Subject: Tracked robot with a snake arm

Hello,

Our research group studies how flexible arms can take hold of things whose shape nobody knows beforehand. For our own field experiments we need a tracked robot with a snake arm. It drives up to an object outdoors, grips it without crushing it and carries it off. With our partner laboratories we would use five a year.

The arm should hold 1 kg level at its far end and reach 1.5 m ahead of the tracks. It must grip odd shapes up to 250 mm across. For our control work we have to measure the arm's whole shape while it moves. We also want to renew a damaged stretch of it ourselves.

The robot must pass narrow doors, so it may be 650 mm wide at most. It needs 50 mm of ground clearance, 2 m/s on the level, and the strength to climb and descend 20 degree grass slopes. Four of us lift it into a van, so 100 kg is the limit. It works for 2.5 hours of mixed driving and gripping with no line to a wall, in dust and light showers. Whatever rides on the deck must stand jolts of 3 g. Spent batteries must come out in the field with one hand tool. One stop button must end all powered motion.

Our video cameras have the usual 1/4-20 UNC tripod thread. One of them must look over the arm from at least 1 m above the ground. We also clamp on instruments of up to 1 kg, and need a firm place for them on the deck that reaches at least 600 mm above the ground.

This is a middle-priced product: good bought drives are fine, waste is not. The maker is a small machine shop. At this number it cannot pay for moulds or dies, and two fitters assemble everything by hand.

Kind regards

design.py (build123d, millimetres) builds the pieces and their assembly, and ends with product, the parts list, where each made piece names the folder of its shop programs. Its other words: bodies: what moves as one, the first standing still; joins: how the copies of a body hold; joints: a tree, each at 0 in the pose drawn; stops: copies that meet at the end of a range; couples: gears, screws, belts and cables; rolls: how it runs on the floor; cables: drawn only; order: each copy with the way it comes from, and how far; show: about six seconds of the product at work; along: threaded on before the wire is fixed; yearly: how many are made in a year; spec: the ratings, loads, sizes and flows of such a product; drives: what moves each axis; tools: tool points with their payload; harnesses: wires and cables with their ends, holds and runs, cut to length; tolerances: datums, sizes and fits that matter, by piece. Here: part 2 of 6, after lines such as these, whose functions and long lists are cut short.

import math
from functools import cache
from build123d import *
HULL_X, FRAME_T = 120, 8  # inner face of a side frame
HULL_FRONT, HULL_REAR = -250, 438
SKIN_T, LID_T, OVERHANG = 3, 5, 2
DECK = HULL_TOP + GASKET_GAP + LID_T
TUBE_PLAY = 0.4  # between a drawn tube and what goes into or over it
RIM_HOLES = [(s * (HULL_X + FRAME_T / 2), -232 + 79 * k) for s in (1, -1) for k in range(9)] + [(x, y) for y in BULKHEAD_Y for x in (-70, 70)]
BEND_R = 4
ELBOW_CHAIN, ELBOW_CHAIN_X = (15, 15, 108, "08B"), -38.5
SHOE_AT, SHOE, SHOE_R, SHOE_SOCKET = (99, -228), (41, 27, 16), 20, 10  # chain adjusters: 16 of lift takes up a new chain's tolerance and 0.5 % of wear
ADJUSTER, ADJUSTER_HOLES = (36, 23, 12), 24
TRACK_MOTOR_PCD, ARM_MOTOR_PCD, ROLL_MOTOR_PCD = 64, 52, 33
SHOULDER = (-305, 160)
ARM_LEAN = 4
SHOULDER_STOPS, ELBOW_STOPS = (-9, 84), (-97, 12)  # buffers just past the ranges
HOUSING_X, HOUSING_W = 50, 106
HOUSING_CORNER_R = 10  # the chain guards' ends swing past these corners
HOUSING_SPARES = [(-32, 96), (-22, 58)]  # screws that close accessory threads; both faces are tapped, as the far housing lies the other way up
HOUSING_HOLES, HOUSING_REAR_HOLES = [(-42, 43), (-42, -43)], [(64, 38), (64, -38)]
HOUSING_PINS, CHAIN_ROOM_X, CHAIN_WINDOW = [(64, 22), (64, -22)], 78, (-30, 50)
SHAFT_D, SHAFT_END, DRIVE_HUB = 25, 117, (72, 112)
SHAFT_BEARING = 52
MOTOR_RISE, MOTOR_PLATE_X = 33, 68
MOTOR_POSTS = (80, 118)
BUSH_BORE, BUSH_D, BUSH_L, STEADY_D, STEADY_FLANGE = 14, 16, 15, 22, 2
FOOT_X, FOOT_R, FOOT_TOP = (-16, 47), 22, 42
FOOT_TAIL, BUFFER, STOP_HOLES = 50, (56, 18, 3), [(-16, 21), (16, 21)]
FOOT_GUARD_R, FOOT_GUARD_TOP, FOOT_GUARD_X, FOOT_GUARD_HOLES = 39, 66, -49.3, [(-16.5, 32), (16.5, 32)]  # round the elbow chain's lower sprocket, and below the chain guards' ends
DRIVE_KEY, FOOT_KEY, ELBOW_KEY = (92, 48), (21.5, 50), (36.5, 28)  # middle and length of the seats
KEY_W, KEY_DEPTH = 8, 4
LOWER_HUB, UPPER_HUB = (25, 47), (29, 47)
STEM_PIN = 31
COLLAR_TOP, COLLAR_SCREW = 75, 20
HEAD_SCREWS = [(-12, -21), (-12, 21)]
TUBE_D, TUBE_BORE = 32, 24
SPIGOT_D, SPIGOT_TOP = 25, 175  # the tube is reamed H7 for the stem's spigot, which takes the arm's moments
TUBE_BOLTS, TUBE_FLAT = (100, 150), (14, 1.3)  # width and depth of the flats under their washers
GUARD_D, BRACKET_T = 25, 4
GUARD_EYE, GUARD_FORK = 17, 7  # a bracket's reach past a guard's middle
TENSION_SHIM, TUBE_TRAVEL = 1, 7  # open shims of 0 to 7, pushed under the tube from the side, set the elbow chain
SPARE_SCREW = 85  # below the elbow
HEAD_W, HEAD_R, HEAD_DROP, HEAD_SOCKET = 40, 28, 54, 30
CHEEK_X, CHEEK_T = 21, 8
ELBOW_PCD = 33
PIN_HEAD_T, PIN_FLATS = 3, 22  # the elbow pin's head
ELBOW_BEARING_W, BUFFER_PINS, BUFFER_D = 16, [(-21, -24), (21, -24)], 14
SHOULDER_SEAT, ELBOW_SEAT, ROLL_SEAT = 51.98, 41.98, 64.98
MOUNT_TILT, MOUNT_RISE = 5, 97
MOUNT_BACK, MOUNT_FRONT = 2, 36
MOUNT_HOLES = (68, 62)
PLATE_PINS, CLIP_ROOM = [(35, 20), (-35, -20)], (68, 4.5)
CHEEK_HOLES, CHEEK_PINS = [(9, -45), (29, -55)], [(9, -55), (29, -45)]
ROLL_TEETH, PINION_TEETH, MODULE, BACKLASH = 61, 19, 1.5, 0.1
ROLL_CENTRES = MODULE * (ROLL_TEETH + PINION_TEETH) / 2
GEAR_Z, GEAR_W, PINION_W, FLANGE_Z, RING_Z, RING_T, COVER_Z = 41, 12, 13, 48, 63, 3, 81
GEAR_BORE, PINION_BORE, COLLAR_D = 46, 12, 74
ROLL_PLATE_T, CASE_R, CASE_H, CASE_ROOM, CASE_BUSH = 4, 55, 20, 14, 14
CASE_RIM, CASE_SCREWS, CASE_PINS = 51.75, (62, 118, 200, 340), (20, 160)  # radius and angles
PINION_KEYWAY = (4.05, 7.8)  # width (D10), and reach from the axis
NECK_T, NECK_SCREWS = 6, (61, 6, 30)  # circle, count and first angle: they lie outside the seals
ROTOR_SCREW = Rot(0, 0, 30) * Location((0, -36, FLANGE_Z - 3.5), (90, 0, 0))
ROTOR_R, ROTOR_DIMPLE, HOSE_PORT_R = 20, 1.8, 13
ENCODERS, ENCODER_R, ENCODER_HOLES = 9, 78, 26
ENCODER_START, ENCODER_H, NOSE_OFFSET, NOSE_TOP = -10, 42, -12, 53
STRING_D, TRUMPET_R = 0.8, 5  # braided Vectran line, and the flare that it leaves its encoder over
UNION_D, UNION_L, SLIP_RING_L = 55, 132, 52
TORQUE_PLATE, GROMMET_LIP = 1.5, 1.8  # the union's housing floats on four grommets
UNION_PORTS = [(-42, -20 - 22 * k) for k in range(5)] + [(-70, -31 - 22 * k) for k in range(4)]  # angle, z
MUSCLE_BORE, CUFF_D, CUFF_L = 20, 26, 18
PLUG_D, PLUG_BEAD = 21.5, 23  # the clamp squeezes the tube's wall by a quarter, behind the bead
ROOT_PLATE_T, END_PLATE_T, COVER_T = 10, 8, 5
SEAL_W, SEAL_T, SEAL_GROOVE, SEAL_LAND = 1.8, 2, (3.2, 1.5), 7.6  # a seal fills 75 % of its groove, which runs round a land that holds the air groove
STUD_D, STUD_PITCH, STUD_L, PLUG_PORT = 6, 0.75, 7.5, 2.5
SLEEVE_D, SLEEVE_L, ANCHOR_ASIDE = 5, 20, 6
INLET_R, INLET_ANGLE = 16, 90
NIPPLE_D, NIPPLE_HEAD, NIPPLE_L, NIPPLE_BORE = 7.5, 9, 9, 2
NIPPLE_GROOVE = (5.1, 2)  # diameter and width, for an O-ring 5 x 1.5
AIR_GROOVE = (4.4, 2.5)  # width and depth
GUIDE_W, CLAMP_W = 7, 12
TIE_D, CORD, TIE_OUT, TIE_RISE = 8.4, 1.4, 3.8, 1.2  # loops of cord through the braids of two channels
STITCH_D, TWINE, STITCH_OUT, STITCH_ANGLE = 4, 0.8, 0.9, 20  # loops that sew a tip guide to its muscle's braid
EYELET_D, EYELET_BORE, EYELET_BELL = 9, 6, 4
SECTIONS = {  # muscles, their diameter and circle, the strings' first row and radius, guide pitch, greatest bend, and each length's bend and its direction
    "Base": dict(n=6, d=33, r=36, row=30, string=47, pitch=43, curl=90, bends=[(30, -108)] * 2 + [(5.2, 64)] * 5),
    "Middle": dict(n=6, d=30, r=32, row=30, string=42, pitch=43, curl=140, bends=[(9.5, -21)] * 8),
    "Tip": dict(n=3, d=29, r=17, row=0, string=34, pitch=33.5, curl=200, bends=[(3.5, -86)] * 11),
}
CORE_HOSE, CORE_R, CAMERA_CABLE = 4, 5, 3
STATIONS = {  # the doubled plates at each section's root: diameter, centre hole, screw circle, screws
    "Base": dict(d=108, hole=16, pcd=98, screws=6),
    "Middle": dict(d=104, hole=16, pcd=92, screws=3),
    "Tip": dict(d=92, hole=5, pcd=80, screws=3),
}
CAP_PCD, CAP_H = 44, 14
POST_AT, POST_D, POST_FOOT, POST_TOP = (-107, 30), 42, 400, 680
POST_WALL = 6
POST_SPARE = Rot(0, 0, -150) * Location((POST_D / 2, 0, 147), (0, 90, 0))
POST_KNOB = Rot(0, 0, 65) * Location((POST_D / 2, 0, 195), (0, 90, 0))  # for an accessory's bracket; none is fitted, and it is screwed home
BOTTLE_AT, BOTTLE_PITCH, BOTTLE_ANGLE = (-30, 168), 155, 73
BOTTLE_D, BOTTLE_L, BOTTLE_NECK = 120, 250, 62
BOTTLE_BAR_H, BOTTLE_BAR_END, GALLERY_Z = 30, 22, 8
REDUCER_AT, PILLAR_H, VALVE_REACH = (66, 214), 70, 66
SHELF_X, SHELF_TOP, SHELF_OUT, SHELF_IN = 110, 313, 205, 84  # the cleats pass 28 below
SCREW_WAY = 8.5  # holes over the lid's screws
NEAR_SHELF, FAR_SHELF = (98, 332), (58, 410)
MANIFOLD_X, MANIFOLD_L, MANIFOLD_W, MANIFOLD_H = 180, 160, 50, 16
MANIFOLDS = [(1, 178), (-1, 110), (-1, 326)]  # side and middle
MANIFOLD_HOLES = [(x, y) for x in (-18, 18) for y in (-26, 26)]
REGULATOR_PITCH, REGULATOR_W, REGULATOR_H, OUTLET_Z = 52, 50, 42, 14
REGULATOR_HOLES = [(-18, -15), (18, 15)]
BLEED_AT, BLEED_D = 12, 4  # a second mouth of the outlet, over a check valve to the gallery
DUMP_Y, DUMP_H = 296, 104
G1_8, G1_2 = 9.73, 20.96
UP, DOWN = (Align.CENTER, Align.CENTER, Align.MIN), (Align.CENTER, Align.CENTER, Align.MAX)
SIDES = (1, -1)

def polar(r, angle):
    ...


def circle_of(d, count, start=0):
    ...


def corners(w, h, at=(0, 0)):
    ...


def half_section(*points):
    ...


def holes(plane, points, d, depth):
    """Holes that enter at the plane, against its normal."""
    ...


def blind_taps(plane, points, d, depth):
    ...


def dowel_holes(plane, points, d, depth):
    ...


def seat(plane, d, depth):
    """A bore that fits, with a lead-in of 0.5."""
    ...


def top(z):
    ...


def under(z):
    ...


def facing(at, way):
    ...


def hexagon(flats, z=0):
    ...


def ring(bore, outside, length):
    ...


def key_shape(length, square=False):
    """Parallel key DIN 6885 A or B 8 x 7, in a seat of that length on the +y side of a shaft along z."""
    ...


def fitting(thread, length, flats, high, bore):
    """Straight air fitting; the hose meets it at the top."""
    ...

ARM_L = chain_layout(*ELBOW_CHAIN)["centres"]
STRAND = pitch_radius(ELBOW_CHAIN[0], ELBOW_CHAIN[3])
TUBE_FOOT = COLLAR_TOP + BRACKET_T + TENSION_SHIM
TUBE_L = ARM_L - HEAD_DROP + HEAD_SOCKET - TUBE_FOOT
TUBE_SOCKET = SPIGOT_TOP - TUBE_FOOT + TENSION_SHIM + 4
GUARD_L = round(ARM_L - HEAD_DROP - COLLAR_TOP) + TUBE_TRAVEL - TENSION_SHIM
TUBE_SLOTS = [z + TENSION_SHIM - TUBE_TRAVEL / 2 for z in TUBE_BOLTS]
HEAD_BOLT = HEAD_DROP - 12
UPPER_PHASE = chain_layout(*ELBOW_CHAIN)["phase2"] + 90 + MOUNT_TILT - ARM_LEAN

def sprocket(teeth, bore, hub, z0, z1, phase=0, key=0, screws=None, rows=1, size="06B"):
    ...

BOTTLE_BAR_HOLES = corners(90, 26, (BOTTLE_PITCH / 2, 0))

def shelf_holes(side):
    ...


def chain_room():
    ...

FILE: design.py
def make_shoulder_housing():
    """Its back is flat to the edges, and seals the chain's way in the bulkhead; two dowels there put both housings in line."""
    rear = Plane((HULL_FRONT - SHOULDER[0], 0, 0), (0, 0, 1), (1, 0, 0))
    with BuildPart() as housing:
        with BuildSketch(top(HOUSING_X)) as outline:
            with Locations((1, 0)):
                Rectangle(HOUSING_W + 2, HOUSING_W)
            fillet(outline.vertices().group_by(Axis.X)[0], HOUSING_CORNER_R)
        extrude(amount=HULL_X - HOUSING_X)
        with BuildSketch(top(HULL_X)):
            add(chain_room())
        extrude(amount=CHAIN_ROOM_X - HULL_X, mode=Mode.SUBTRACT)
        seat(top(CHAIN_ROOM_X), SHOULDER_SEAT, CHAIN_ROOM_X - SHAFT_BEARING)  # N7 seat for a bearing 6205
        holes(top(HULL_X), [(0, 0)], 44, HULL_X - HOUSING_X)
        blind_taps(top(HULL_X), HOUSING_HOLES, 8, 14)
        blind_taps(rear, HOUSING_REAR_HOLES, 8, 14)
        dowel_holes(rear, HOUSING_PINS, 6, 9)
        for s in SIDES:
            blind_taps(Plane((0, s * HOUSING_W / 2, 0), (1, 0, 0), (0, s, 0)), [(x, -s * z) for x, z in HOUSING_SPARES], 5, 9)
    return housing.part


def drive_shaft(start, key_at, key_l):
    """Keyed shaft with a circlip groove behind each hub; its outer end runs in a steady in the side frame."""
    r, a, b, journal, end = SHAFT_D / 2 - 0.01, start - 1.3, DRIVE_HUB[1], BUSH_BORE / 2 - 0.01, HULL_X - STEADY_FLANGE + BUSH_L
    with BuildPart() as shaft:
        revolve(half_section((0, start - 4), (r - 0.7, start - 4), (r, start - 3.3), (r, a), (11.95, a), (11.95, start), (r, start), (r, b), (11.95, b), (11.95, b + 1.3),
                             (r, b + 1.3), (r, SHAFT_END - 0.7), (r - 0.7, SHAFT_END), (journal, SHAFT_END), (journal, end - 1), (journal - 1, end), (0, end)))
        for z, length in ((key_at, key_l), DRIVE_KEY):
            with Locations((0, 0, z)):
                add(key_shape(length), mode=Mode.SUBTRACT)
    return shaft.part


def make_shoulder_shaft():
    with BuildPart() as shaft:
        add(drive_shaft(FOOT_X[0], *FOOT_KEY))
        seat(under(FOOT_X[0] - 4), BUSH_D, BUSH_L)
        holes(under(FOOT_X[0] - 4), [(0, 0)], BUSH_BORE, BUSH_L + 1.5)
    return shaft.part


def make_elbow_drive_shaft():
    """Its spigot runs in the shoulder shaft, so that the two bear the elbow chain's pull as one beam."""
    z, r = LOWER_HUB[0] - 4, BUSH_BORE / 2 - 0.01
    with BuildPart() as shaft:
        add(drive_shaft(LOWER_HUB[0], *ELBOW_KEY))
        revolve(half_section((0, z - BUSH_L), (r - 1, z - BUSH_L), (r, z - BUSH_L + 1), (r, z), (0, z)))
    return shaft.part


def make_shaft_steady():
    """A closed cup in the side frame, which carries the outer end of an arm motor's shaft or of a shoulder shaft."""
    r, end = STEADY_D / 2, BUSH_L + 4
    with BuildPart() as cup:
        revolve(half_section((0, 0), (r + 3, 0), (r + 3, STEADY_FLANGE), (r, STEADY_FLANGE), (r, end - 1), (r - 1, end), (0, end)))
        seat(under(0), BUSH_D, BUSH_L)
        holes(under(0), [(0, 0)], BUSH_BORE, BUSH_L + 1.5)
    return cup.part


def make_hub_spacer():
    return ring(SHAFT_D + 0.1, 32, SHAFT_BEARING - FOOT_X[1])


def make_motor_plate():
    with BuildPart() as plate:
        with BuildSketch():
            RectangleRounded(MOTOR_POSTS[0] + 16, MOTOR_POSTS[1] + 15, 6)
            SlotCenterPoint((0, -2 * MOTOR_RISE), (0, -MOTOR_RISE), 62, mode=Mode.SUBTRACT)  # the other motor passes here
        extrude(amount=FRAME_T)
        holes(top(FRAME_T), [(0, MOTOR_RISE)], 38.3, FRAME_T)
        holes(top(FRAME_T), [(x, y + MOTOR_RISE) for x, y in circle_of(ARM_MOTOR_PCD, 4, 45)], 5.5, FRAME_T)
        holes(top(FRAME_T), corners(*MOTOR_POSTS), 6, FRAME_T)
    return plate.part


def make_adjuster_block():
    """z is the axis of the screw that lifts the shoe."""
    wall = HULL_FRONT + FRAME_T - SHOE_AT[1]
    with BuildPart() as block:
        with Locations((0, wall + ADJUSTER[1] / 2)):
            Box(*ADJUSTER, align=DOWN)
        Hole(4)
        holes(Plane.XZ.offset(-wall), [(s * ADJUSTER_HOLES / 2, -ADJUSTER[2] / 2) for s in SIDES], 5.5, ADJUSTER[1])
    return block.part


def make_chain_shoe():
    """Bulkhead and side frame keep it from turning."""
    with BuildPart() as shoe:
        Box(*SHOE, align=UP)
        with Locations(Location((0, 0, SHOE[2] - SHOE_R), (0, 90, 0))):
            Cylinder(SHOE_R, SHOE[0], mode=Mode.INTERSECT)
        holes(under(0), [(0, 0)], 8.4, SHOE_SOCKET)
    return shoe.part


BUFFER_PLACES = [Rot(0, 0, ARM_LEAN + a) * Location((x + BUFFER[2], y, 0), (0, -90, 0))
                 for a, x, y in zip(SHOULDER_STOPS, (FOOT_R, 0), (FOOT_TOP - BUFFER[1] / 2, BUFFER[1] / 2 - FOOT_TAIL))]


def make_stop_block():
    """The back of the arm's foot meets its front, and the foot's tail its underside."""
    wall = HULL_FRONT - SHOULDER[0]
    with BuildPart() as block:
        Box(wall, FOOT_TOP, BUFFER[0], align=(Align.MIN, Align.MIN, Align.CENTER))
        for place in BUFFER_PLACES:
            split(bisect_by=Plane(place), keep=Keep.BOTTOM)
        blind_taps(Plane((wall, 0, 0), (0, 0, -1), (1, 0, 0)), STOP_HOLES, 8, 14)
    return block.part


def make_shoulder_buffer():
    with BuildPart() as pad:
        Box(*BUFFER, align=UP)
    return pad.part


# Upper arm: z along the arm from the shoulder

def make_arm_foot():
    with BuildPart() as foot:
        with BuildSketch(top(FOOT_X[0])) as outline:
            Circle(FOOT_R)
            Polygon((0, 0), (-FOOT_R, 0), (-FOOT_R, -10), (-10, -FOOT_TAIL), (0, -FOOT_TAIL), align=None)
            fillet(outline.vertices().sort_by_distance((0, -FOOT_R, 0))[0], 9)
            Rectangle(2 * FOOT_R, FOOT_TOP, align=(Align.CENTER, Align.MIN))
            Rectangle(KEY_W, SHAFT_D / 2 + 3.3, align=(Align.CENTER, Align.MIN), mode=Mode.SUBTRACT)
        extrude(amount=FOOT_X[1] - FOOT_X[0])
        seat(top(FOOT_X[1]), SHAFT_D, FOOT_X[1] - FOOT_X[0])
        seat(facing((0, FOOT_TOP, 0), (0, 1, 0)), 22, 23)
        holes(facing((FOOT_R, STEM_PIN, 0), (1, 0, 0)), [(0, 0)], 5, 2 * FOOT_R)
        blind_taps(under(FOOT_X[0]), [(x, -y) for x, y in FOOT_GUARD_HOLES], 4, 8)
    return foot.part


def foot_guard_outline(r):
    with BuildSketch() as outline:
        Circle(r)
        Rectangle(2 * r, FOOT_GUARD_TOP, align=(Align.CENTER, Align.MIN))
    return outline.sketch


def make_foot_guard():
    """It turns with the arm; its thin wall runs between chain and housing, and closes the gap above the housing."""
    r, face = FOOT_GUARD_R + 2, top(FOOT_X[0])
    with BuildPart() as guard:
        with BuildSketch(top(FOOT_GUARD_X)):
            add(foot_guard_outline(r))
            add(foot_guard_outline(FOOT_GUARD_R), mode=Mode.SUBTRACT)
            with Locations((0, FOOT_GUARD_TOP - 1)):
                Rectangle(40, 2)  # bar between the chain's strands, which stiffens the thin wall
        extrude(amount=FOOT_X[0] - FOOT_GUARD_X)
        with BuildSketch(top(FOOT_GUARD_X)):
            with Locations((0, FOOT_GUARD_TOP - 10.5)):
                Rectangle(2 * r, 21)
        extrude(amount=1.5)
        with BuildSketch(face):
            add(foot_guard_outline(r))
        extrude(amount=-3)
        holes(face, [(0, 0)], 36, 3)
        holes(face, FOOT_GUARD_HOLES, 4.5, 3)
    return guard.part


def make_arm_stem():
    z, end, r = FOOT_TOP, SPIGOT_TOP, SPIGOT_D / 2 - 0.01
    with BuildPart() as stem:
        revolve(half_section((0, z - 22), (10.3, z - 22), (11.02, z - 20.5), (11.02, z), (13, z), (13, COLLAR_TOP - 7), (24, COLLAR_TOP - 7), (24, COLLAR_TOP),
                             (r, COLLAR_TOP), (r, end - 1), (r - 1, end), (0, end)))
        holes(facing((0, 12, STEM_PIN), (0, 1, 0)), [(0, 0)], 5, 24)
        for at in TUBE_BOLTS:
            holes(facing((-SPIGOT_D / 2, 0, at), (-1, 0, 0)), [(0, 0)], 6, SPIGOT_D)
        holes(top(COLLAR_TOP), [(0, s * COLLAR_SCREW) for s in SIDES], 3, 7)
    return stem.part


def make_arm_tube():
    with BuildPart() as tube:
        with Locations((0, 0, TUBE_FOOT)):
            add(ring(TUBE_BORE, TUBE_D, TUBE_L))
        holes(under(TUBE_FOOT), [(0, 0)], SPIGOT_D, TUBE_SOCKET)
        for width, depth in ((6.4, TUBE_D / 2), TUBE_FLAT):
            with BuildSketch(Plane.YZ.offset(-TUBE_D / 2)):
                with Locations(*[(0, at) for at in TUBE_SLOTS]):
                    SlotCenterToCenter(TUBE_TRAVEL, width, rotation=90)
            extrude(amount=depth, mode=Mode.SUBTRACT)
        holes(facing((0, TUBE_D / 2, ARM_L - HEAD_BOLT), (0, 1, 0)), [(0, 0)], 6.2, TUBE_D)
        holes(facing((0, TUBE_D / 2, ARM_L - SPARE_SCREW), (0, 1, 0)), [(0, 0)], 5, 8)
    return tube.part


def make_tension_shim():
    """The collar screws clamp it."""
    with BuildPart() as shim:
        with BuildSketch():
            RectangleRounded(34, 52, 4)
            for y, width in ((0, SPIGOT_D + 0.1), (COLLAR_SCREW, 3.4), (-COLLAR_SCREW, 3.4)):
                SlotCenterPoint((-10, y), (0, y), width, mode=Mode.SUBTRACT)
        extrude(amount=TENSION_SHIM)
    return shim.part


def make_chain_guard():
    return ring(GUARD_D - 3, GUARD_D, GUARD_L)


def guard_bracket(bore, screws, d, reach=GUARD_EYE):
    x, y = ELBOW_CHAIN_X - GUARD_EYE, STRAND + reach
    with BuildPart() as bracket:
        with BuildSketch() as outline:
            Polygon((20, -26), (20, 26), (-28, y), (x, y), (x, -y), (-28, -y), align=None)
            fillet(outline.vertices().group_by(Axis.X)[-1], 12)
            fillet(outline.vertices().filter_by(lambda v: abs(v.Y) > y - 1), reach - 5)
        extrude(amount=BRACKET_T)
        holes(top(BRACKET_T), [(0, 0)], bore, BRACKET_T)
        holes(top(BRACKET_T), [(ELBOW_CHAIN_X, s * STRAND) for s in SIDES], GUARD_D + TUBE_PLAY, BRACKET_T)
        holes(top(BRACKET_T), screws, d, BRACKET_T)
    return bracket.part


def make_lower_guard_bracket():
    """Its eyes are forks, which clear the cross tube and the lid when the arm lies on its buffers."""
    return guard_bracket(SPIGOT_D + TUBE_PLAY, [(0, s * COLLAR_SCREW) for s in SIDES], 3.4, GUARD_FORK)


def make_upper_guard_bracket():
    return guard_bracket(TUBE_D + 2 * TUBE_PLAY, HEAD_SCREWS, 4.5)


def make_arm_head():
    """z is the elbow's axis, and the tube enters from -y."""
    with BuildPart() as head:
        with BuildSketch():
            Circle(HEAD_R)
            Rectangle(2 * HEAD_R, HEAD_DROP, align=(Align.CENTER, Align.MAX))
        extrude(amount=HEAD_W / 2, both=True)
        seat(top(HEAD_W / 2), ELBOW_SEAT, HEAD_W - 2)  # N7 seat for two double-row bearings 3004
        holes(top(HEAD_W / 2), BUFFER_PINS, 8, HEAD_W)
        holes(top(HEAD_W / 2), [(0, 0)], 36, HEAD_W)
        foot = Plane((0, -HEAD_DROP, 0), (1, 0, 0), (0, -1, 0))
        seat(foot, TUBE_D + TUBE_PLAY, HEAD_SOCKET)
        blind_taps(foot, [(y, x) for x, y in HEAD_SCREWS], 4, 8)
        holes(facing((HEAD_R, -HEAD_BOLT, 0), (1, 0, 0)), [(0, 0)], 6.2, 2 * HEAD_R)
    return head.part


def make_elbow_pin():
    """A spanner holds it by the flats on its head while the lock nut is turned."""
    head, end = -CHEEK_X - CHEEK_T, UPPER_HUB[1] - 1.5
    with BuildPart() as pin:
        revolve(half_section((0, head - PIN_HEAD_T), (12.5, head - PIN_HEAD_T), (13, head - PIN_HEAD_T + 0.5), (13, head), (9.99, head),
                             (9.99, end - 0.5), (9.5, end), (6, end), (6, end + 22), (5, end + 23), (0, end + 23)))
        with Locations(*[(s * (PIN_FLATS + 3) / 2, 0, head) for s in SIDES]):
            Box(3, PIN_FLATS, PIN_HEAD_T, align=DOWN, mode=Mode.SUBTRACT)
    return pin.part


def make_elbow_inner_spacer():
    return ring(20.2, 26, HEAD_W - 2 - 2 * ELBOW_BEARING_W)


def make_elbow_outer_spacer():
    return ring(36, 41.9, HEAD_W - 2 - 2 * ELBOW_BEARING_W)


def make_cheek():
    """Its two radial shoulders meet the buffers on the arm's head."""
    (x, y), front, high = BUFFER_PINS[1], MOUNT_FRONT - 1, MOUNT_RISE - 38.5
    aside = math.degrees(math.atan2(x, -y) + math.asin(BUFFER_D / 2 / math.hypot(x, y)))
    raised, lowered = (MOUNT_TILT - ARM_LEAN + stop - 90 - s * aside for stop, s in zip(ELBOW_STOPS, SIDES))
    with BuildPart() as cheek:
        with BuildSketch():
            Circle(24)
            Polygon((0, 0), (front, front * math.tan(math.radians(lowered))), (front, high), (0, high), polar(38, raised), align=None)
        extrude(amount=CHEEK_T)
        holes(top(CHEEK_T), [(0, 0)], 20, CHEEK_T)
        holes(top(CHEEK_T), circle_of(ELBOW_PCD, 6), 5, CHEEK_T)
        holes(top(CHEEK_T), [(z, y + MOUNT_RISE) for z, y in CHEEK_HOLES], 5.5, CHEEK_T)
        holes(top(CHEEK_T), [(z, y + MOUNT_RISE) for z, y in CHEEK_PINS], 8, CHEEK_T)
    return cheek.part


def make_upper_sprocket():
    with BuildPart() as wheel:
        add(sprocket(ELBOW_CHAIN[1], 20, 45, UPPER_HUB[0] + ELBOW_CHAIN_X, UPPER_HUB[1] + ELBOW_CHAIN_X, UPPER_PHASE, screws=(ELBOW_PCD, 6, 5.5), size=ELBOW_CHAIN[3]))
        holes(top(UPPER_HUB[1] + ELBOW_CHAIN_X), circle_of(ELBOW_PCD, 6), 9.5, 6)
    return wheel.part


# Trunk mount and roll drive

def make_mount_block():
    with BuildPart() as block:
        with BuildSketch(top(MOUNT_BACK)) as outline:
            RectangleRounded(80, 74, 6)
            Rectangle(2 * CHEEK_X, 62, align=(Align.CENTER, Align.MAX))
            with Locations(*[(s * (CHEEK_X + 4.5), -37) for s in SIDES]):
                Circle(4.5, mode=Mode.SUBTRACT)  # relief for the cheeks' corners
        extrude(amount=MOUNT_FRONT - MOUNT_BACK)
        seat(top(MOUNT_FRONT), ROLL_SEAT, 28)  # N7 seat for two bearings 6810
        holes(top(MOUNT_FRONT), [(0, 0)], 61, MOUNT_FRONT)
        holes(under(MOUNT_BACK), [(0, 0)], *CLIP_ROOM)  # room to spread the circlip
        dowel_holes(top(MOUNT_FRONT), PLATE_PINS, 3, 7)
        blind_taps(top(MOUNT_FRONT), corners(*MOUNT_HOLES), 4, 10)
        blind_taps(under(MOUNT_BACK), corners(*MOUNT_HOLES), 4, 10)
        for s in SIDES:
            blind_taps(Plane((s * CHEEK_X, 0, 0), (0, 0, 1), (s, 0, 0)), [(z, -s * y) for z, y in CHEEK_HOLES], 5, 10)
        holes(Plane.YZ.offset(CHEEK_X), [(y, z) for z, y in CHEEK_PINS], 8, 2 * CHEEK_X)  # the pins carry the elbow's torque
    return block.part


def case_outline():
    with BuildSketch() as outline:
        Circle(CASE_R)
        with Locations((0, ROLL_CENTRES / 2)):
            SlotCenterToCenter(ROLL_CENTRES, 46, rotation=90)
        fillet(outline.vertices().filter_by(lambda v: 1 < v.Y < CASE_R), 10)
    return outline.sketch


def case_rim(angles):
    return [polar(CASE_RIM, a) for a in angles]


def roll_motor_screws():
    return [(x, y + ROLL_CENTRES) for x, y in circle_of(ROLL_MOTOR_PCD, 4, 45)]


def make_roll_plate():
    """Dowels to the block and the motor's reamed pilot fix the gears' centres."""
    face = top(ROLL_PLATE_T)
    with BuildPart() as plate:
        extrude(case_outline(), ROLL_PLATE_T)
        holes(face, [(0, 0)], 61, ROLL_PLATE_T)
        holes(face, [(0, ROLL_CENTRES)], 22, ROLL_PLATE_T)
        holes(face, PLATE_PINS + case_rim(CASE_PINS), 3, ROLL_PLATE_T)
        holes(face, case_rim(CASE_SCREWS), 3.4, ROLL_PLATE_T)
        with Locations(*[(*p, ROLL_PLATE_T) for p in corners(*MOUNT_HOLES) + roll_motor_screws()]):
            CounterSinkHole(2.25, 4.5, counter_sink_angle=90)
    return plate.part


CASE_POCKETS = [((0, 0), MODULE * (ROLL_TEETH + 2) + 2.5, CASE_ROOM), ((0, ROLL_CENTRES), MODULE * (PINION_TEETH + 2) + 2.5, CASE_ROOM), ((0, 0), COLLAR_D + 0.8, CASE_H)]


def make_gear_case():
    """It is packed with grease, closes on the gear's collar with a narrow gap, and carries the end of the motor's shaft."""
    with BuildPart() as case:
        extrude(case_outline(), CASE_H)
        for at, d, depth in CASE_POCKETS:
            holes(top(CASE_H), [at], d, depth)
        holes(top(CASE_H), [(0, ROLL_CENTRES)], CASE_BUSH, CASE_H)
        dowel_holes(top(CASE_H), case_rim(CASE_PINS), 3, 7)
        blind_taps(top(CASE_H), case_rim(CASE_SCREWS), 3, 8)
    return case.part


def make_roll_shaft():
    bore, spigot, end = 20.015, GEAR_BORE / 2 - 0.02, GEAR_Z + GEAR_W + 3  # the bore centres the union's rotor
    with BuildPart() as shaft:
        revolve(half_section((bore, 1.5), (bore + 0.5, 1), (24.5, 1), (24.99, 1.5), (24.99, 3.85), (23.5, 3.85), (23.5, 6), (24.99, 6), (24.99, MOUNT_FRONT), (27, MOUNT_FRONT),
                             (27, GEAR_Z), (36, GEAR_Z), (36, FLANGE_Z), (spigot, FLANGE_Z), (spigot, end - 0.5), (spigot - 0.5, end), (bore, end)))
        holes(top(FLANGE_Z), circle_of(*NECK_SCREWS), 5, FLANGE_Z - GEAR_Z)
        holes(Plane(ROTOR_SCREW), [(0, 0)], 4, 17)
    return shaft.part


def make_roll_inner_spacer():
    return ring(50.1, 54, 14)


def make_roll_outer_spacer():
    return ring(61, 64.9, 14)


def gear_outline(teeth):
    """Involute teeth of 20 degrees, thinned by the backlash; one tooth lies on +x."""
    r = MODULE * teeth / 2
    base, root, tip = r * math.cos(math.radians(20)), r - 1.25 * MODULE, r + MODULE
    involute = lambda at: math.sqrt(at * at / base / base - 1) - math.acos(base / at)
    half = lambda at: math.degrees((math.pi * MODULE / 2 - BACKLASH) / 2 / r + involute(r) - involute(max(at, base)))
    low = max(base, root)
    with BuildLine() as tooth:
        for s in SIDES:
            ThreePointArc(*[polar(at, s * half(at)) for at in (low, (low + tip) / 2, tip)])
            if low > root:
                Line(polar(root, s * half(low)), polar(low, s * half(low)))
        Line(polar(tip, -half(tip)), polar(tip, half(tip)))
        Line(polar(root, half(low)), polar(root, 360 / teeth - half(low)))
    with BuildSketch() as outline:
        make_face([edge.moved(p) for p in PolarLocations(0, teeth) for edge in tooth.edges()])
    return outline.sketch


def make_roll_gear():
    recess = FLANGE_Z - GEAR_Z
    with BuildPart() as gear:
        extrude(gear_outline(ROLL_TEETH), GEAR_W, dir=(0, 0, 1))
        revolve(half_section((0, 0), (38, 0), (38, recess - 1), (37, recess), (0, recess)), mode=Mode.SUBTRACT)  # over the shaft's flange
        Hole(GEAR_BORE / 2)
        with Locations(*circle_of(*NECK_SCREWS[:2])):
            Hole(2.75)
    return gear.part


def make_gear_collar():
    with BuildPart() as collar:
        add(ring(GEAR_BORE, COLLAR_D, RING_Z - GEAR_Z - GEAR_W))
        with Locations(*circle_of(*NECK_SCREWS)):
            Hole(2.75)
    return collar.part


def make_roll_pinion():
    """It floats on its key between the plate and the case."""
    with BuildPart() as pinion:
        extrude(gear_outline(PINION_TEETH), PINION_W, dir=(0, 0, 1))
        Hole(PINION_BORE / 2)
        Box(*PINION_KEYWAY, 4 * PINION_W, align=(Align.CENTER, Align.MIN, Align.CENTER), mode=Mode.SUBTRACT)
    return pinion.part


def encoder_holes():
    return [p for s in SIDES for p in circle_of(2 * ENCODER_R + s * ENCODER_HOLES, ENCODERS, ENCODER_START)]


def make_encoder_ring():
    with BuildPart() as plate:
        with BuildSketch():
            Circle(58)
            with PolarLocations(ENCODER_R - 6, ENCODERS, ENCODER_START):
                RectangleRounded(52, 26, 4)
        extrude(amount=RING_T)
        Hole(23)
        holes(top(RING_T), circle_of(*NECK_SCREWS), 5.5, RING_T)
        holes(top(RING_T), encoder_holes(), 3.4, RING_T)
    return plate.part


def make_string_encoder():
    """x points away from the trunk; the string leaves the nose over a ceramic trumpet, whose flare is a full quarter circle."""
    with BuildPart() as case:
        Box(44, 28, ENCODER_H, align=UP)
        chamfer(case.edges().filter_by(Axis.Y).group_by(Axis.Z)[-1], 8)
        fillet(case.edges().filter_by(Axis.Y, reverse=True).filter_by_position(Axis.Z, 1, 50), 1.5)
        with Locations(Location((4, 0, ENCODER_H / 2), (90, 0, 0))):
            Cylinder(16, 40)  # spring drum on one side, code disc on the other
        with Locations((NOSE_OFFSET, 0, NOSE_TOP)):
            Cone(8, 6.5, 22, align=DOWN)
        holes(top(NOSE_TOP), [(NOSE_OFFSET, 0)], 2, TRUMPET_R + 2)
        fillet(case.edges().group_by(Axis.Z)[-1].sort_by(SortBy.RADIUS)[0], TRUMPET_R)
        holes(under(0), [(s * ENCODER_HOLES / 2, 0) for s in SIDES], 3, 7)
    return case.part


def union_ports():
    return [Rot(0, 0, a) * Location((UNION_D / 2 - 1, 0, z), (0, 90, 0)) for a, z in UNION_PORTS]


def make_union_housing():
    """It rides on its rotor; the thin plate only keeps it from turning."""
    r, face = UNION_D / 2, MOUNT_BACK - GROMMET_LIP
    with BuildPart() as housing:
        revolve(half_section((0, -UNION_L), (r - 1, -UNION_L), (r + 1, 2 - UNION_L), (r + 1, 9 - UNION_L), (r, 9 - UNION_L), (r, 0), (0, 0)))
        with BuildSketch(top(face)):
            RectangleRounded(80, 74, 6)
        extrude(amount=-TORQUE_PLATE)
        holes(top(face), corners(*MOUNT_HOLES), 8, TORQUE_PLATE)
        holes(top(MOUNT_BACK), [(0, 0)], 40.1, UNION_L - 8)
        holes(under(-UNION_L), [(0, 0)], 20, 12)
        for port in union_ports():
            holes(Plane(port).offset(2), [(0, 0)], 12, 2)
            holes(Plane(port), [(0, 0)], 5, 7)
    return housing.part


def rotor_ports():
    """In the order of the housing's ports. Every third takes a stem of the neck plate, the others a hose."""
    return [polar(HOSE_PORT_R if k % 3 else INLET_R, INLET_ANGLE + 40 * k) for k in range(9)]


def make_union_rotor():
    """The set screw's cone centres itself in the dimple, and so turns the ports in line with the neck plate's stems."""
    with BuildPart() as rotor:
        with Locations((0, 0, FLANGE_Z)):
            Cylinder(ROTOR_R, FLANGE_Z + UNION_L - 10.2, align=DOWN)
        for port in rotor_ports():
            seat(Plane((*port, FLANGE_Z)), 4, 12)
        with Locations(ROTOR_SCREW * Pos(0, 0, ROTOR_R - 36)):
            Cone(0.1, ROTOR_DIMPLE + 0.1, ROTOR_DIMPLE, align=DOWN, mode=Mode.SUBTRACT)
    return rotor.part


def make_rotor_set_screw():
    with BuildPart() as screw:
        revolve(half_section((0, -16), (0.2, -16), (2, -14.2), (2, 0), (0, 0)))
        extrude(hexagon(2), -2, mode=Mode.SUBTRACT)
    return screw.part


def make_inlet_stem():
    with BuildPart() as stem:
        add(fitting(5, 4, 7, 9, 2))
        add(ring(2, 4, COVER_Z - FLANGE_Z + 10))
        chamfer(stem.edges().group_by(Axis.Z)[-1].sort_by(SortBy.RADIUS)[-1], 0.5)
    return stem.part


def make_slip_ring():
    with BuildPart() as capsule:
        Cylinder(19, 4, align=DOWN)
        Cylinder(13, SLIP_RING_L, align=DOWN)
        chamfer(capsule.edges().sort_by(Axis.Z)[0], 2)
        Cylinder(10, 8, align=UP)
    return capsule.part


# Trunk. Each muscle is one silicone tube of 65 Shore A in a polyester braid laid at 78 degrees, from plate to plate. It is drawn
# in lengths from guide to guide, so that the section can curve; the lengths are parts of the same uncut muscles.

def muscle_centres(name):
    s = SECTIONS[name]
    return circle_of(2 * s["r"], s["n"])


def arc_step(length, bend, toward):
    r = length / math.radians(bend)
    return Rot(0, 0, toward) * Pos(r, 0, 0) * Rot(0, bend, 0) * Pos(-r, 0, 0) * Rot(0, 0, -toward)


def bundle_section(name):
    s = SECTIONS[name]
    with BuildSketch() as section:
        with Locations(*muscle_centres(name)):
            Circle(s["d"] / 2)
        if s["n"] == 6:
            with PolarLocations(polar(s["r"], 30)[0], 3, s["row"] + 60):
                Rectangle(s["d"] - 7, s["r"])  # the sleeve that makes a pair one channel
        else:
            with PolarLocations(s["r"] / 2 + 5, 3, s["row"] + 60):
                Rectangle(6, 14)  # seam between two braids
        with Locations(*muscle_centres(name)):
            Circle(MUSCLE_BORE / 2, mode=Mode.SUBTRACT)
    return section.sketch


def seam_radius(name):
    s = SECTIONS[name]
    return polar(s["r"], 30)[0] + (s["d"] - 7) / 2 if s["n"] == 6 else s["r"] / 2 + 8


def stitches(name, k, share):
    """Where the lacing comes through the three seams, at that share of length k; it zigzags across the wide ones."""
    s = SECTIONS[name]
    step = arc_step(share * s["pitch"], share * s["bends"][k][0], s["bends"][k][1])
    aside = (2.2 if share % 1 < 0.5 else -2.2) * (s["n"] == 6)
    return [step * Rot(0, 0, s["row"] + 60 + 120 * row) * Location((seam_radius(name), aside, 0), (0, 90, 0)) for row in range(3)]


def ties(name, frame, out=TIE_OUT):
    """The middles of three loops that sew each channel's braid to the next one's."""
    s = SECTIONS[name]
    return [frame * Rot(0, 0, s["row"] + 120 * row) * Pos(polar(s["r"], 30)[0] + out, 0) for row in range(3)]


def guide_stitches(row):
    """Both lie at one station of the muscle, so that the braid stretches freely under the guide."""
    s = SECTIONS["Tip"]
    return [Rot(0, 0, 120 * row) * Pos(s["r"], 0, 0.6) * Pos(*polar(s["d"] / 2 + STITCH_OUT, side * STITCH_ANGLE)) for side in SIDES]

def cross_ties(name, k):
    """Length k is tied through the guides at its start; paired channels are tied twice more, from the core and from outside."""
    s = SECTIONS[name]
    if name == "Tip":
        return [tie_loop(STITCH_D, TWINE).moved(p) for row in range(3) for p in guide_stitches(row)]
    inner, outer = (arc_step(share * s["pitch"], share * s["bends"][k][0], s["bends"][k][1]) for share in (0.4, 0.3))
    return [tie_loop(TIE_D, CORD).moved(p) for p in ties(name, Pos(0, 0, TIE_RISE)) + ties(name, inner, -TIE_OUT) + ties(name, outer)]


@cache
def tie_loop(d, cord):
    with BuildPart() as loop:
        Cylinder((d + cord) / 2, cord)
        Hole((d - cord) / 2)
    return loop.part


def muscle_length(name, k):
    s = SECTIONS[name]
    bend, toward = s["bends"][k]
    with BuildPart() as cuff:
        revolve(half_section((MUSCLE_BORE / 2, 0), (s["d"] / 2, 0), (CUFF_D / 2, CUFF_L - CLAMP_W), (CUFF_D / 2, CUFF_L), (MUSCLE_BORE / 2, CUFF_L)))
    with BuildPart() as muscles:
        revolve(bundle_section(name), Axis((*polar(s["pitch"] / math.radians(bend), toward), 0), (*polar(1, toward + 90), 0)), bend)
        if k in (0, len(s["bends"]) - 1):
            end = arc_step(s["pitch"], bend, toward) if k else Rot(180, 0, 0)
            with Locations(*[end * Pos(*p) for p in muscle_centres(name)]):
                add(cuff.part)
        with Locations(*stitches(name, k, 0.25) * (k > 0), *stitches(name, k, 0.75) * (k < len(s["bends"]) - 1)):
            Cylinder(CORD / 2, 6, mode=Mode.SUBTRACT)
        if k:
            add(cross_ties(name, k), mode=Mode.SUBTRACT)
    return muscles.part


def lacing(name, k):
    """The knots that show on the three seams on both sides of guide k, and the cross ties of the next length."""
    with BuildPart() as knots:
        with Locations(*stitches(name, k, -0.25), *stitches(name, k + 1, 0.25)):
            Cone(1.9, 1.6, 2.5, align=UP)
            Cylinder(CORD / 2, 3, align=DOWN)
        add(cross_ties(name, k + 1))
    return knots.part


def string_guide(name):
    """Three bars on a hollow hub: the channels are tied to them. It leads the strings and keeps the core open."""
    s = SECTIONS[name]
    core = s["r"] - s["d"] / 2
    with BuildPart() as guide:
        with BuildSketch():
            Circle(core - 1.5)
            with PolarLocations(0, 3, s["row"]):
                Rectangle(s["string"], s["r"] - s["d"] - 0.4, align=(Align.MIN, Align.CENTER))
            with PolarLocations(s["string"] - 3, 3, s["row"]):
                RectangleRounded(11, 24, 1.5)
            with Locations(*muscle_centres(name)):
                Circle(s["d"] / 2, mode=Mode.SUBTRACT)
            with PolarLocations(s["string"], 3, s["row"]):
                SlotOverall(8, 2.2, rotation=90, mode=Mode.SUBTRACT)
            Circle(core - 3.5, mode=Mode.SUBTRACT)
        extrude(amount=GUIDE_W / 2, both=True)
        with Locations(*ties(name, Pos(0, 0, TIE_RISE))):
            add(tie_loop(TIE_D + 0.6, CORD + 0.6), mode=Mode.SUBTRACT)
    return guide.part


def make_lead_guide():
    """The first guide, where the strings come in at a slant, has ceramic eyelets."""
    with BuildPart() as guide:
        add(string_guide("Base"))
        with Locations(*string_places("Base")):
            Cylinder(EYELET_D / 2 + 1.6, GUIDE_W)
            Hole(EYELET_D / 2 + 0.1)
    return guide.part


def make_string_eyelet():
    """Its bell mouth, a quarter circle, faces the encoders and keeps the strings off the guide's rim."""
    r, half = EYELET_BORE / 2, GUIDE_W / 2
    with BuildPart() as eyelet:
        revolve(half_section((r, half), (r, -half - 1.5), (r + EYELET_BELL + 0.5, -half - 1.5), (r + EYELET_BELL + 0.5, -half), (EYELET_D / 2, -half), (EYELET_D / 2, half)))
        for side, radius in ((0, EYELET_BELL), (-1, 1.2)):
            fillet(eyelet.edges().group_by(Axis.Z)[side].sort_by(SortBy.RADIUS)[0], radius)
    return eyelet.part


def make_base_guide():
    return string_guide("Base")


def make_middle_guide():
    return string_guide("Middle")


def make_tip_guide():
    s = SECTIONS["Tip"]
    with BuildPart() as guide:
        with BuildSketch():
            with Locations((s["string"] - 1.5, 0)):
                RectangleRounded(7, 14, 2)
            with Locations((s["r"], 0)):
                Circle(s["d"] / 2, mode=Mode.SUBTRACT)
            with Locations((s["string"], 0)):
                Circle(0.8, mode=Mode.SUBTRACT)
        extrude(amount=GUIDE_W / 2, both=True)
        fillet(guide.edges().filter_by(GeomType.CIRCLE).group_by(SortBy.RADIUS)[0], 0.4)
        with Locations(*guide_stitches(0)):
            add(tie_loop(STITCH_D + 0.7, TWINE + 0.7), mode=Mode.SUBTRACT)
    return guide.part


def muscle_plug(port):
    r, bead, neck = PLUG_D / 2, PLUG_BEAD / 2, STUD_D / 2 - 0.55
    with BuildPart() as plug:
        revolve(half_section((port / 2, -STUD_L), (neck, -STUD_L), (STUD_D / 2, 0.5 - STUD_L), (STUD_D / 2, -1.5), (neck, -1.5), (neck, 0), (r, 0),
                             (r, CLAMP_W + 0.5), (bead, CLAMP_W + 1), (bead, CLAMP_W + 3), (MUSCLE_BORE / 2 - 0.5, CUFF_L), (port / 2, CUFF_L)))
        with Locations(*[(*p, CUFF_L - 4) for p in circle_of(11, 2)]):  # drilled for a pin spanner
            Cylinder(1.5, 4, align=UP, mode=Mode.SUBTRACT)
            Cone(0.1, 1.5, 0.85, align=DOWN, mode=Mode.SUBTRACT)
    return plug.part


def make_ported_plug():
    return muscle_plug(PLUG_PORT)


def make_blind_plug():
    return muscle_plug(0)


def make_band_clamp():
    with BuildPart() as clamp:
        add(ring(CUFF_D, CUFF_D + 1.6, CLAMP_W))
        with Locations((CUFF_D / 2 + 1.6, 0, CLAMP_W / 2)):
            Box(2.4, 6, CLAMP_W - 2)  # ear
    return clamp.part


def station_screws(name):
    return circle_of(STATIONS[name]["pcd"], STATIONS[name]["screws"], INLET_ANGLE)


def inlets():
    return circle_of(2 * INLET_R, 3, INLET_ANGLE)


def string_places(name, aside=0):
    s = SECTIONS[name]
    return [tuple(Vector(s["string"], aside).rotate(Axis.Z, s["row"] + 120 * row))[:2] for row in range(3)]


def station_plate(name, thick, screw_d, inlet_d):
    """What the two plates at the root of a section have in common. Nylon sleeves are glued into the first and slip into the second."""
    play = 0.2 if inlet_d else 0.5
    with BuildPart() as plate:
        add(ring(STATIONS[name]["hole"] + play, STATIONS[name]["d"], thick))
        holes(top(thick), station_screws(name), screw_d, thick)
        if inlet_d:
            holes(top(thick), inlets(), inlet_d, thick)
        if name != "Base":
            before = "Base" if name == "Middle" else "Middle"
            holes(top(thick), string_places(before), SLEEVE_D + play, thick)
            holes(top(thick), string_places(before, ANCHOR_ASIDE), 2, thick)
    return plate.part


def channel_outline(name, width):
    """A band along the first channel's air groove, from its inlet to its muscles. A twin's keeps clear of the neck screw between them."""
    r = SECTIONS[name]["r"]
    with BuildSketch() as outline:
        with BuildLine() as line:
            if name == "Tip":
                Line((0, INLET_R), polar(r, 120))
            else:
                knee = INLET_R * math.tan(math.radians(30))
                FilletPolyline(polar(r, 60), (knee, INLET_R), (-knee, INLET_R), polar(r, 120), radius=8)
        SlotArc(line.wire(), width)
    return outline.sketch


def seal_band(name, width):
    """Along the middle of the seal's groove. Base and middle section share one shape of seal."""
    shape, middle = "Tip" if name == "Tip" else "Base", SEAL_LAND + SEAL_GROOVE[0]
    with BuildSketch() as band:
        add(channel_outline(shape, middle + width))
        add(channel_outline(shape, middle - width), mode=Mode.SUBTRACT)
    return band.sketch


def root_grooves(name):
    """Outline, width and depth of the first channel's seal groove and air groove."""
    return {"seal": (seal_band(name, SEAL_GROOVE[0]), *SEAL_GROOVE), "air": (channel_outline(name, AIR_GROOVE[0]), *AIR_GROOVE)}


def root_plate(name):
    """Grooves in its back lead each channel's air from its inlet to its muscles; a wall of metal parts each from the groove of its seal."""
    with BuildPart() as plate:
        add(station_plate(name, ROOT_PLATE_T, 5.5, 0))
        holes(top(ROOT_PLATE_T), muscle_centres(name), STUD_D, ROOT_PLATE_T)
        for outline, _, depth in root_grooves(name).values():
            with BuildSketch():
                with PolarLocations(0, 3):
                    add(outline)
            extrude(amount=depth, mode=Mode.SUBTRACT)
    return plate.part


def end_plate(name, following):
    with BuildPart() as plate:
        add(station_plate(following, END_PLATE_T, 5, NIPPLE_D))
        holes(top(END_PLATE_T), muscle_centres(name), STUD_D, END_PLATE_T)
        with Locations(*[(*p, END_PLATE_T) for p in inlets()]):
            CounterSinkHole(NIPPLE_D / 2, NIPPLE_HEAD / 2, counter_sink_angle=90)
    return plate.part


def make_inlet_nipple():
    """Its hose is drawn out through the end plate and pushed on in the open. It then goes back in from outside, and the next section's root plate keeps it there."""
    r, head, bore, groove = NIPPLE_D / 2 - 0.03, NIPPLE_HEAD / 2 - 0.1, NIPPLE_BORE / 2, NIPPLE_GROOVE[0] / 2
    low, high = ((END_PLATE_T - s * NIPPLE_GROOVE[1]) / 2 for s in SIDES)
    sunk = lambda radius: END_PLATE_T - NIPPLE_HEAD / 2 + radius
    with BuildPart() as nipple:
        revolve(half_section((bore, -NIPPLE_L), (1.3, -NIPPLE_L), (1.8, 3 - NIPPLE_L), (1.5, 3 - NIPPLE_L), (1.5, 0), (r, 0), (r, low), (groove, low), (groove, high), (r, high),
                             (r, sunk(r)), (head, sunk(head)), (head, END_PLATE_T), (bore, END_PLATE_T)))
    return nipple.part


def make_base_root_plate():
    return root_plate("Base")


def make_middle_root_plate():
    return root_plate("Middle")


def make_tip_root_plate():
    return root_plate("Tip")


def make_base_end_plate():
    return end_plate("Base", "Middle")


def make_middle_end_plate():
    return end_plate("Middle", "Tip")


def channel_seal(name):
    with BuildPart() as seal:
        extrude(seal_band(name, SEAL_W), SEAL_T)
    return seal.part


def make_twin_seal():
    return channel_seal("Base")


def make_tip_seal():
    return channel_seal("Tip")


def make_core_bush():
    """It is slit to each bore, closed round the hoses and pushed in; the slits are shut"""
    with BuildPart() as bush:
        add(ring(CAMERA_CABLE, STATIONS["Base"]["hole"] + 0.5, SLEEVE_L))
        holes(top(SLEEVE_L), circle_of(2 * CORE_R, 6), CORE_HOSE, SLEEVE_L)
    return bush.part


def make_neck_plate():
    with BuildPart() as plate:
        add(station_plate("Base", NECK_T, 5, 5))
        with Locations(*[(*p, NECK_T) for p in circle_of(*NECK_SCREWS)]):
            CounterSinkHole(2.75, 5.6, counter_sink_angle=90)
    return plate.part


def tip_outline():
    s = SECTIONS["Tip"]
    with BuildSketch() as outline:
        Circle(CAP_PCD / 2 + 5)
        with PolarLocations(s["r"] + 2, 3):
            Circle(s["d"] / 2 - 1)
        fillet(outline.vertices().filter_by(lambda v: abs(math.hypot(v.X, v.Y) - CAP_PCD / 2 - 5) < 0.01), 6)
    return outline.sketch


def make_tip_end_plate():
    s = SECTIONS["Tip"]
    with BuildPart() as plate:
        with BuildSketch():
            add(tip_outline())
            with PolarLocations(s["string"] - 4, 3):
                Circle(7.5)  # lugs where the strings end
        extrude(amount=END_PLATE_T)
        holes(top(END_PLATE_T), muscle_centres("Tip"), STUD_D, END_PLATE_T)
        holes(top(END_PLATE_T), string_places("Tip"), 2, END_PLATE_T)
        holes(top(END_PLATE_T), circle_of(CAP_PCD, 3, 60), 3, END_PLATE_T)
        holes(top(END_PLATE_T), [(0, 0)], 4.5, END_PLATE_T)
    return plate.part


def make_tip_cap():
    with BuildPart() as cap:
        extrude(tip_outline(), CAP_H)
        fillet(cap.edges().group_by(Axis.Z)[-1], 4)
        holes(under(0), [(0, 0)], 16.4, CAP_H - 2)
        holes(top(CAP_H), [(0, 0)], 10.4, 2)
        with Locations(*[(*p, CAP_H) for p in circle_of(CAP_PCD, 3, 60)]):
            CounterBoreHole(1.7, 3.1, CAP_H - 6)
    return cap.part


def make_tip_camera():
    with BuildPart() as camera:
        Cylinder(8, CAP_H - 2, align=UP)
        Cylinder(5, CAP_H - 0.5, align=UP)
    return camera.part


# Deck and air supply

def make_post_socket():
    h, r = POST_FOOT - DECK - FRAME_T, (POST_D - TUBE_PLAY) / 2 - POST_WALL
    with BuildPart() as socket:
        revolve(half_section((0, 0), (15, 0), (15, h - 50), (24, h - 42), (24, h - 2), (22, h), (r, h), (r, h + 39), (r - 1, h + 40), (0, h + 40)))
        blind_taps(under(0), [(0, 0)], 10, 20)
        holes(facing((r, 0, h + 20), (1, 0, 0)), [(0, 0)], 5, 2 * r)
    return socket.part


def make_post_base():
    return ring(11, 46, FRAME_T)


def make_post():
    with BuildPart() as post:
        add(ring(POST_D - 2 * POST_WALL, POST_D, POST_TOP - POST_FOOT - 3))
        holes(facing((POST_D / 2, 0, 20), (1, 0, 0)), [(0, 0)], 5.5, POST_WALL + 3)
        holes(Plane(POST_KNOB), [(0, 0)], 6, POST_WALL + 3)
        holes(Plane(POST_SPARE), [(0, 0)], 5, POST_WALL + 3)
    return post.part


def make_post_cap():
    r = (POST_D - TUBE_PLAY) / 2 - POST_WALL
    with BuildPart() as cap:
        revolve(half_section((0, -14), (r - 1, -14), (r, -13), (r, 0), (POST_D / 2, 0), (POST_D / 2, 2), (POST_D / 2 - 1, 3), (0, 3)))
    return cap.part


def make_post_knob():
    with BuildPart() as knob:
        revolve(half_section((0, -10), (3, -10), (3, 0), (7, 0), (7, 5), (15, 7), (15, 14), (12, 17), (0, 17)))
        with PolarLocations(18, 7):
            Cylinder(4.5, 40, mode=Mode.SUBTRACT)
    return knob.part


def make_bottle_block():
    with BuildPart() as block:
        with Locations((BOTTLE_PITCH / 2, 0)):
            Box(BOTTLE_PITCH + 2 * BOTTLE_BAR_END, 40, BOTTLE_BAR_H, align=UP)
        ports = [(0, 0), (BOTTLE_PITCH, 0)]
        blind_taps(top(BOTTLE_BAR_H), ports, G1_2, 11)
        holes(top(BOTTLE_BAR_H), ports, 3.5, BOTTLE_BAR_H - GALLERY_Z)
        for x, s in ((-BOTTLE_BAR_END, -1), (BOTTLE_PITCH + BOTTLE_BAR_END, 1)):
            holes(facing((x, 0, GALLERY_Z), (s, 0, 0)), [(0, 0)], G1_8, 8)
            holes(facing((x, 0, GALLERY_Z), (s, 0, 0)), [(0, 0)], 8.8, BOTTLE_PITCH / 2 + BOTTLE_BAR_END)
        blind_taps(under(0), BOTTLE_BAR_HOLES, 6, 12)
    return block.part


def make_air_bottle():
    r, z = BOTTLE_D / 2, BOTTLE_NECK + 14
    with BuildPart() as bottle:
        with BuildSketch(Plane.XZ) as half:
            with Locations((0, z)):
                Rectangle(r, BOTTLE_L, align=(Align.MIN, Align.MIN))
            fillet(half.vertices().group_by(Axis.X)[-1], r - 6)
            with Locations((0, BOTTLE_NECK)):
                Rectangle(15, 20, align=(Align.MIN, Align.MIN))
            with Locations((0, z + BOTTLE_L / 2)):
                SlotOverall(BOTTLE_L - 18, BOTTLE_D - 16, rotation=90, mode=Mode.SUBTRACT)
            Rectangle(16, 2 * z + 40, mode=Mode.SUBTRACT)
        revolve()
    return bottle.part


def make_bottle_regulator():
    with BuildPart() as body:
        revolve(half_section((1.5, -10), (G1_2 / 2, -10), (G1_2 / 2, 0), (13, 0), (13, 20), (16, 23), (16, BOTTLE_NECK - 2), (15, BOTTLE_NECK), (8, BOTTLE_NECK), (8, BOTTLE_NECK + 16), (1.5, BOTTLE_NECK + 16)))
        with Locations(Location((0, 14, 42), (-90, 0, 0))):
            Cylinder(11, 16, align=UP)  # gauge
        with Locations(Location((0, -14, 42), (90, 0, 0))):
            Cylinder(4.5, 16, align=UP)  # fill nipple
    return body.part


def make_regulator_pillar():
    h = PILLAR_H
    with BuildPart() as pillar:
        revolve(half_section((0, 0), (11, 0), (11, h), (3.8, h), (3.8, h + 2.5), (5, h + 2.5), (5, h + 12), (4, h + 13), (0, h + 13)))
        blind_taps(under(0), [(0, 0)], 6, 12)
    return pillar.part


def make_second_stage():
    """Brass regulator with relief valve and filter; its shut-off valve stands on the inlet, toward -x."""
    with BuildPart() as body:
        revolve(half_section((0, 0), (22, 0), (22, 26), (28, 28), (28, 42), (19, 52), (17, 78), (7, 82), (4, 82), (4, 104), (0, 104)))
        extrude(hexagon(13, 82), 6)
        with Locations(Location((26, 0, 16), (0, -90, 0))):
            Cylinder(8, VALVE_REACH + 44, align=UP)
        with Locations((-VALVE_REACH, 0, 4)):
            Cylinder(11, 22, align=UP)
        holes(under(0), [(0, 0)], 10, 14)
        holes(top(26), [(-VALVE_REACH, 0)], 8, 11)
    return body.part


def make_handwheel():
    with BuildPart() as wheel:
        revolve(half_section((0, -10), (4, -10), (4, 0), (8, 0), (8, 3), (27, 4), (27, 9), (22, 11), (0, 11)))
        with PolarLocations(32, 8):
            Cylinder(7, 30, mode=Mode.SUBTRACT)
    return wheel.part


def shelf(side):
    """Z section that reaches out over the track; x is outward."""
    y0, y1 = NEAR_SHELF if side > 0 else FAR_SHELF
    x, low, high = SHELF_X, DECK + SKIN_T, SHELF_TOP - SKIN_T
    with BuildPart() as sheet:
        with BuildSketch(Plane.XZ.offset(-max(side * y0, side * y1))) as section:
            Polygon((SHELF_IN, DECK), (x + SKIN_T, DECK), (x + SKIN_T, high), (SHELF_OUT, high), (SHELF_OUT, SHELF_TOP), (x, SHELF_TOP), (x, low), (SHELF_IN, low), align=None)
            for at, r in (((x + SKIN_T, DECK), BEND_R + SKIN_T), ((x, SHELF_TOP), BEND_R + SKIN_T), ((x, low), BEND_R), ((x + SKIN_T, high), BEND_R)):
                fillet(section.vertices().sort_by_distance((*at, 0))[0], r)
        extrude(amount=y1 - y0)
        holes(top(low), [(side * a, side * b) for a, b in shelf_holes(side)], 5.5, SKIN_T)
        holes(top(SHELF_TOP), [(MANIFOLD_X + a, side * y + b) for s, y in MANIFOLDS if s == side for a, b in MANIFOLD_HOLES], 3, SKIN_T)
        holes(top(SHELF_TOP), [(side * a, side * b) for a, b in RIM_HOLES if side * a > HULL_X and y0 < b < y1], SCREW_WAY, SKIN_T)
        if side > 0:
            holes(top(SHELF_TOP), [(MANIFOLD_X + a, DUMP_Y + b) for a, b in REGULATOR_HOLES], 4.5, SKIN_T)
    return sheet.part


def make_near_shelf():
    return shelf(1)


def make_far_shelf():
    return shelf(-1)


def make_manifold():
    """A check valve leads from each regulator's outlet back into the gallery: when this is emptied, the manifold's three channels vent through it."""
    with BuildPart() as bar:
        Box(MANIFOLD_W, MANIFOLD_L, MANIFOLD_H, align=UP)
        for s in SIDES:
            holes(facing((0, s * MANIFOLD_L / 2, MANIFOLD_H / 2), (0, s, 0)), [(0, 0)], G1_8, 8)
            holes(facing((0, s * MANIFOLD_L / 2, MANIFOLD_H / 2), (0, s, 0)), [(0, 0)], 8.8, MANIFOLD_L / 2)
        for k in (-1, 0, 1):
            holes(top(MANIFOLD_H), [(0, k * REGULATOR_PITCH)], 3.5, MANIFOLD_H / 2)
            holes(top(MANIFOLD_H), [(0, k * REGULATOR_PITCH + BLEED_AT)], BLEED_D, MANIFOLD_H / 2)
            blind_taps(top(MANIFOLD_H), [(x, y + k * REGULATOR_PITCH) for x, y in REGULATOR_HOLES], 4, 10)
        with Locations(*[(*p, MANIFOLD_H) for p in MANIFOLD_HOLES]):
            CounterBoreHole(1.75, 3.25, 7)
    return bar.part


def make_manifold_stem():
    with BuildPart() as stem:
        add(fitting(G1_8, 6, 13, 17, 4))
        add(ring(4, 6, 39))
    return stem.part
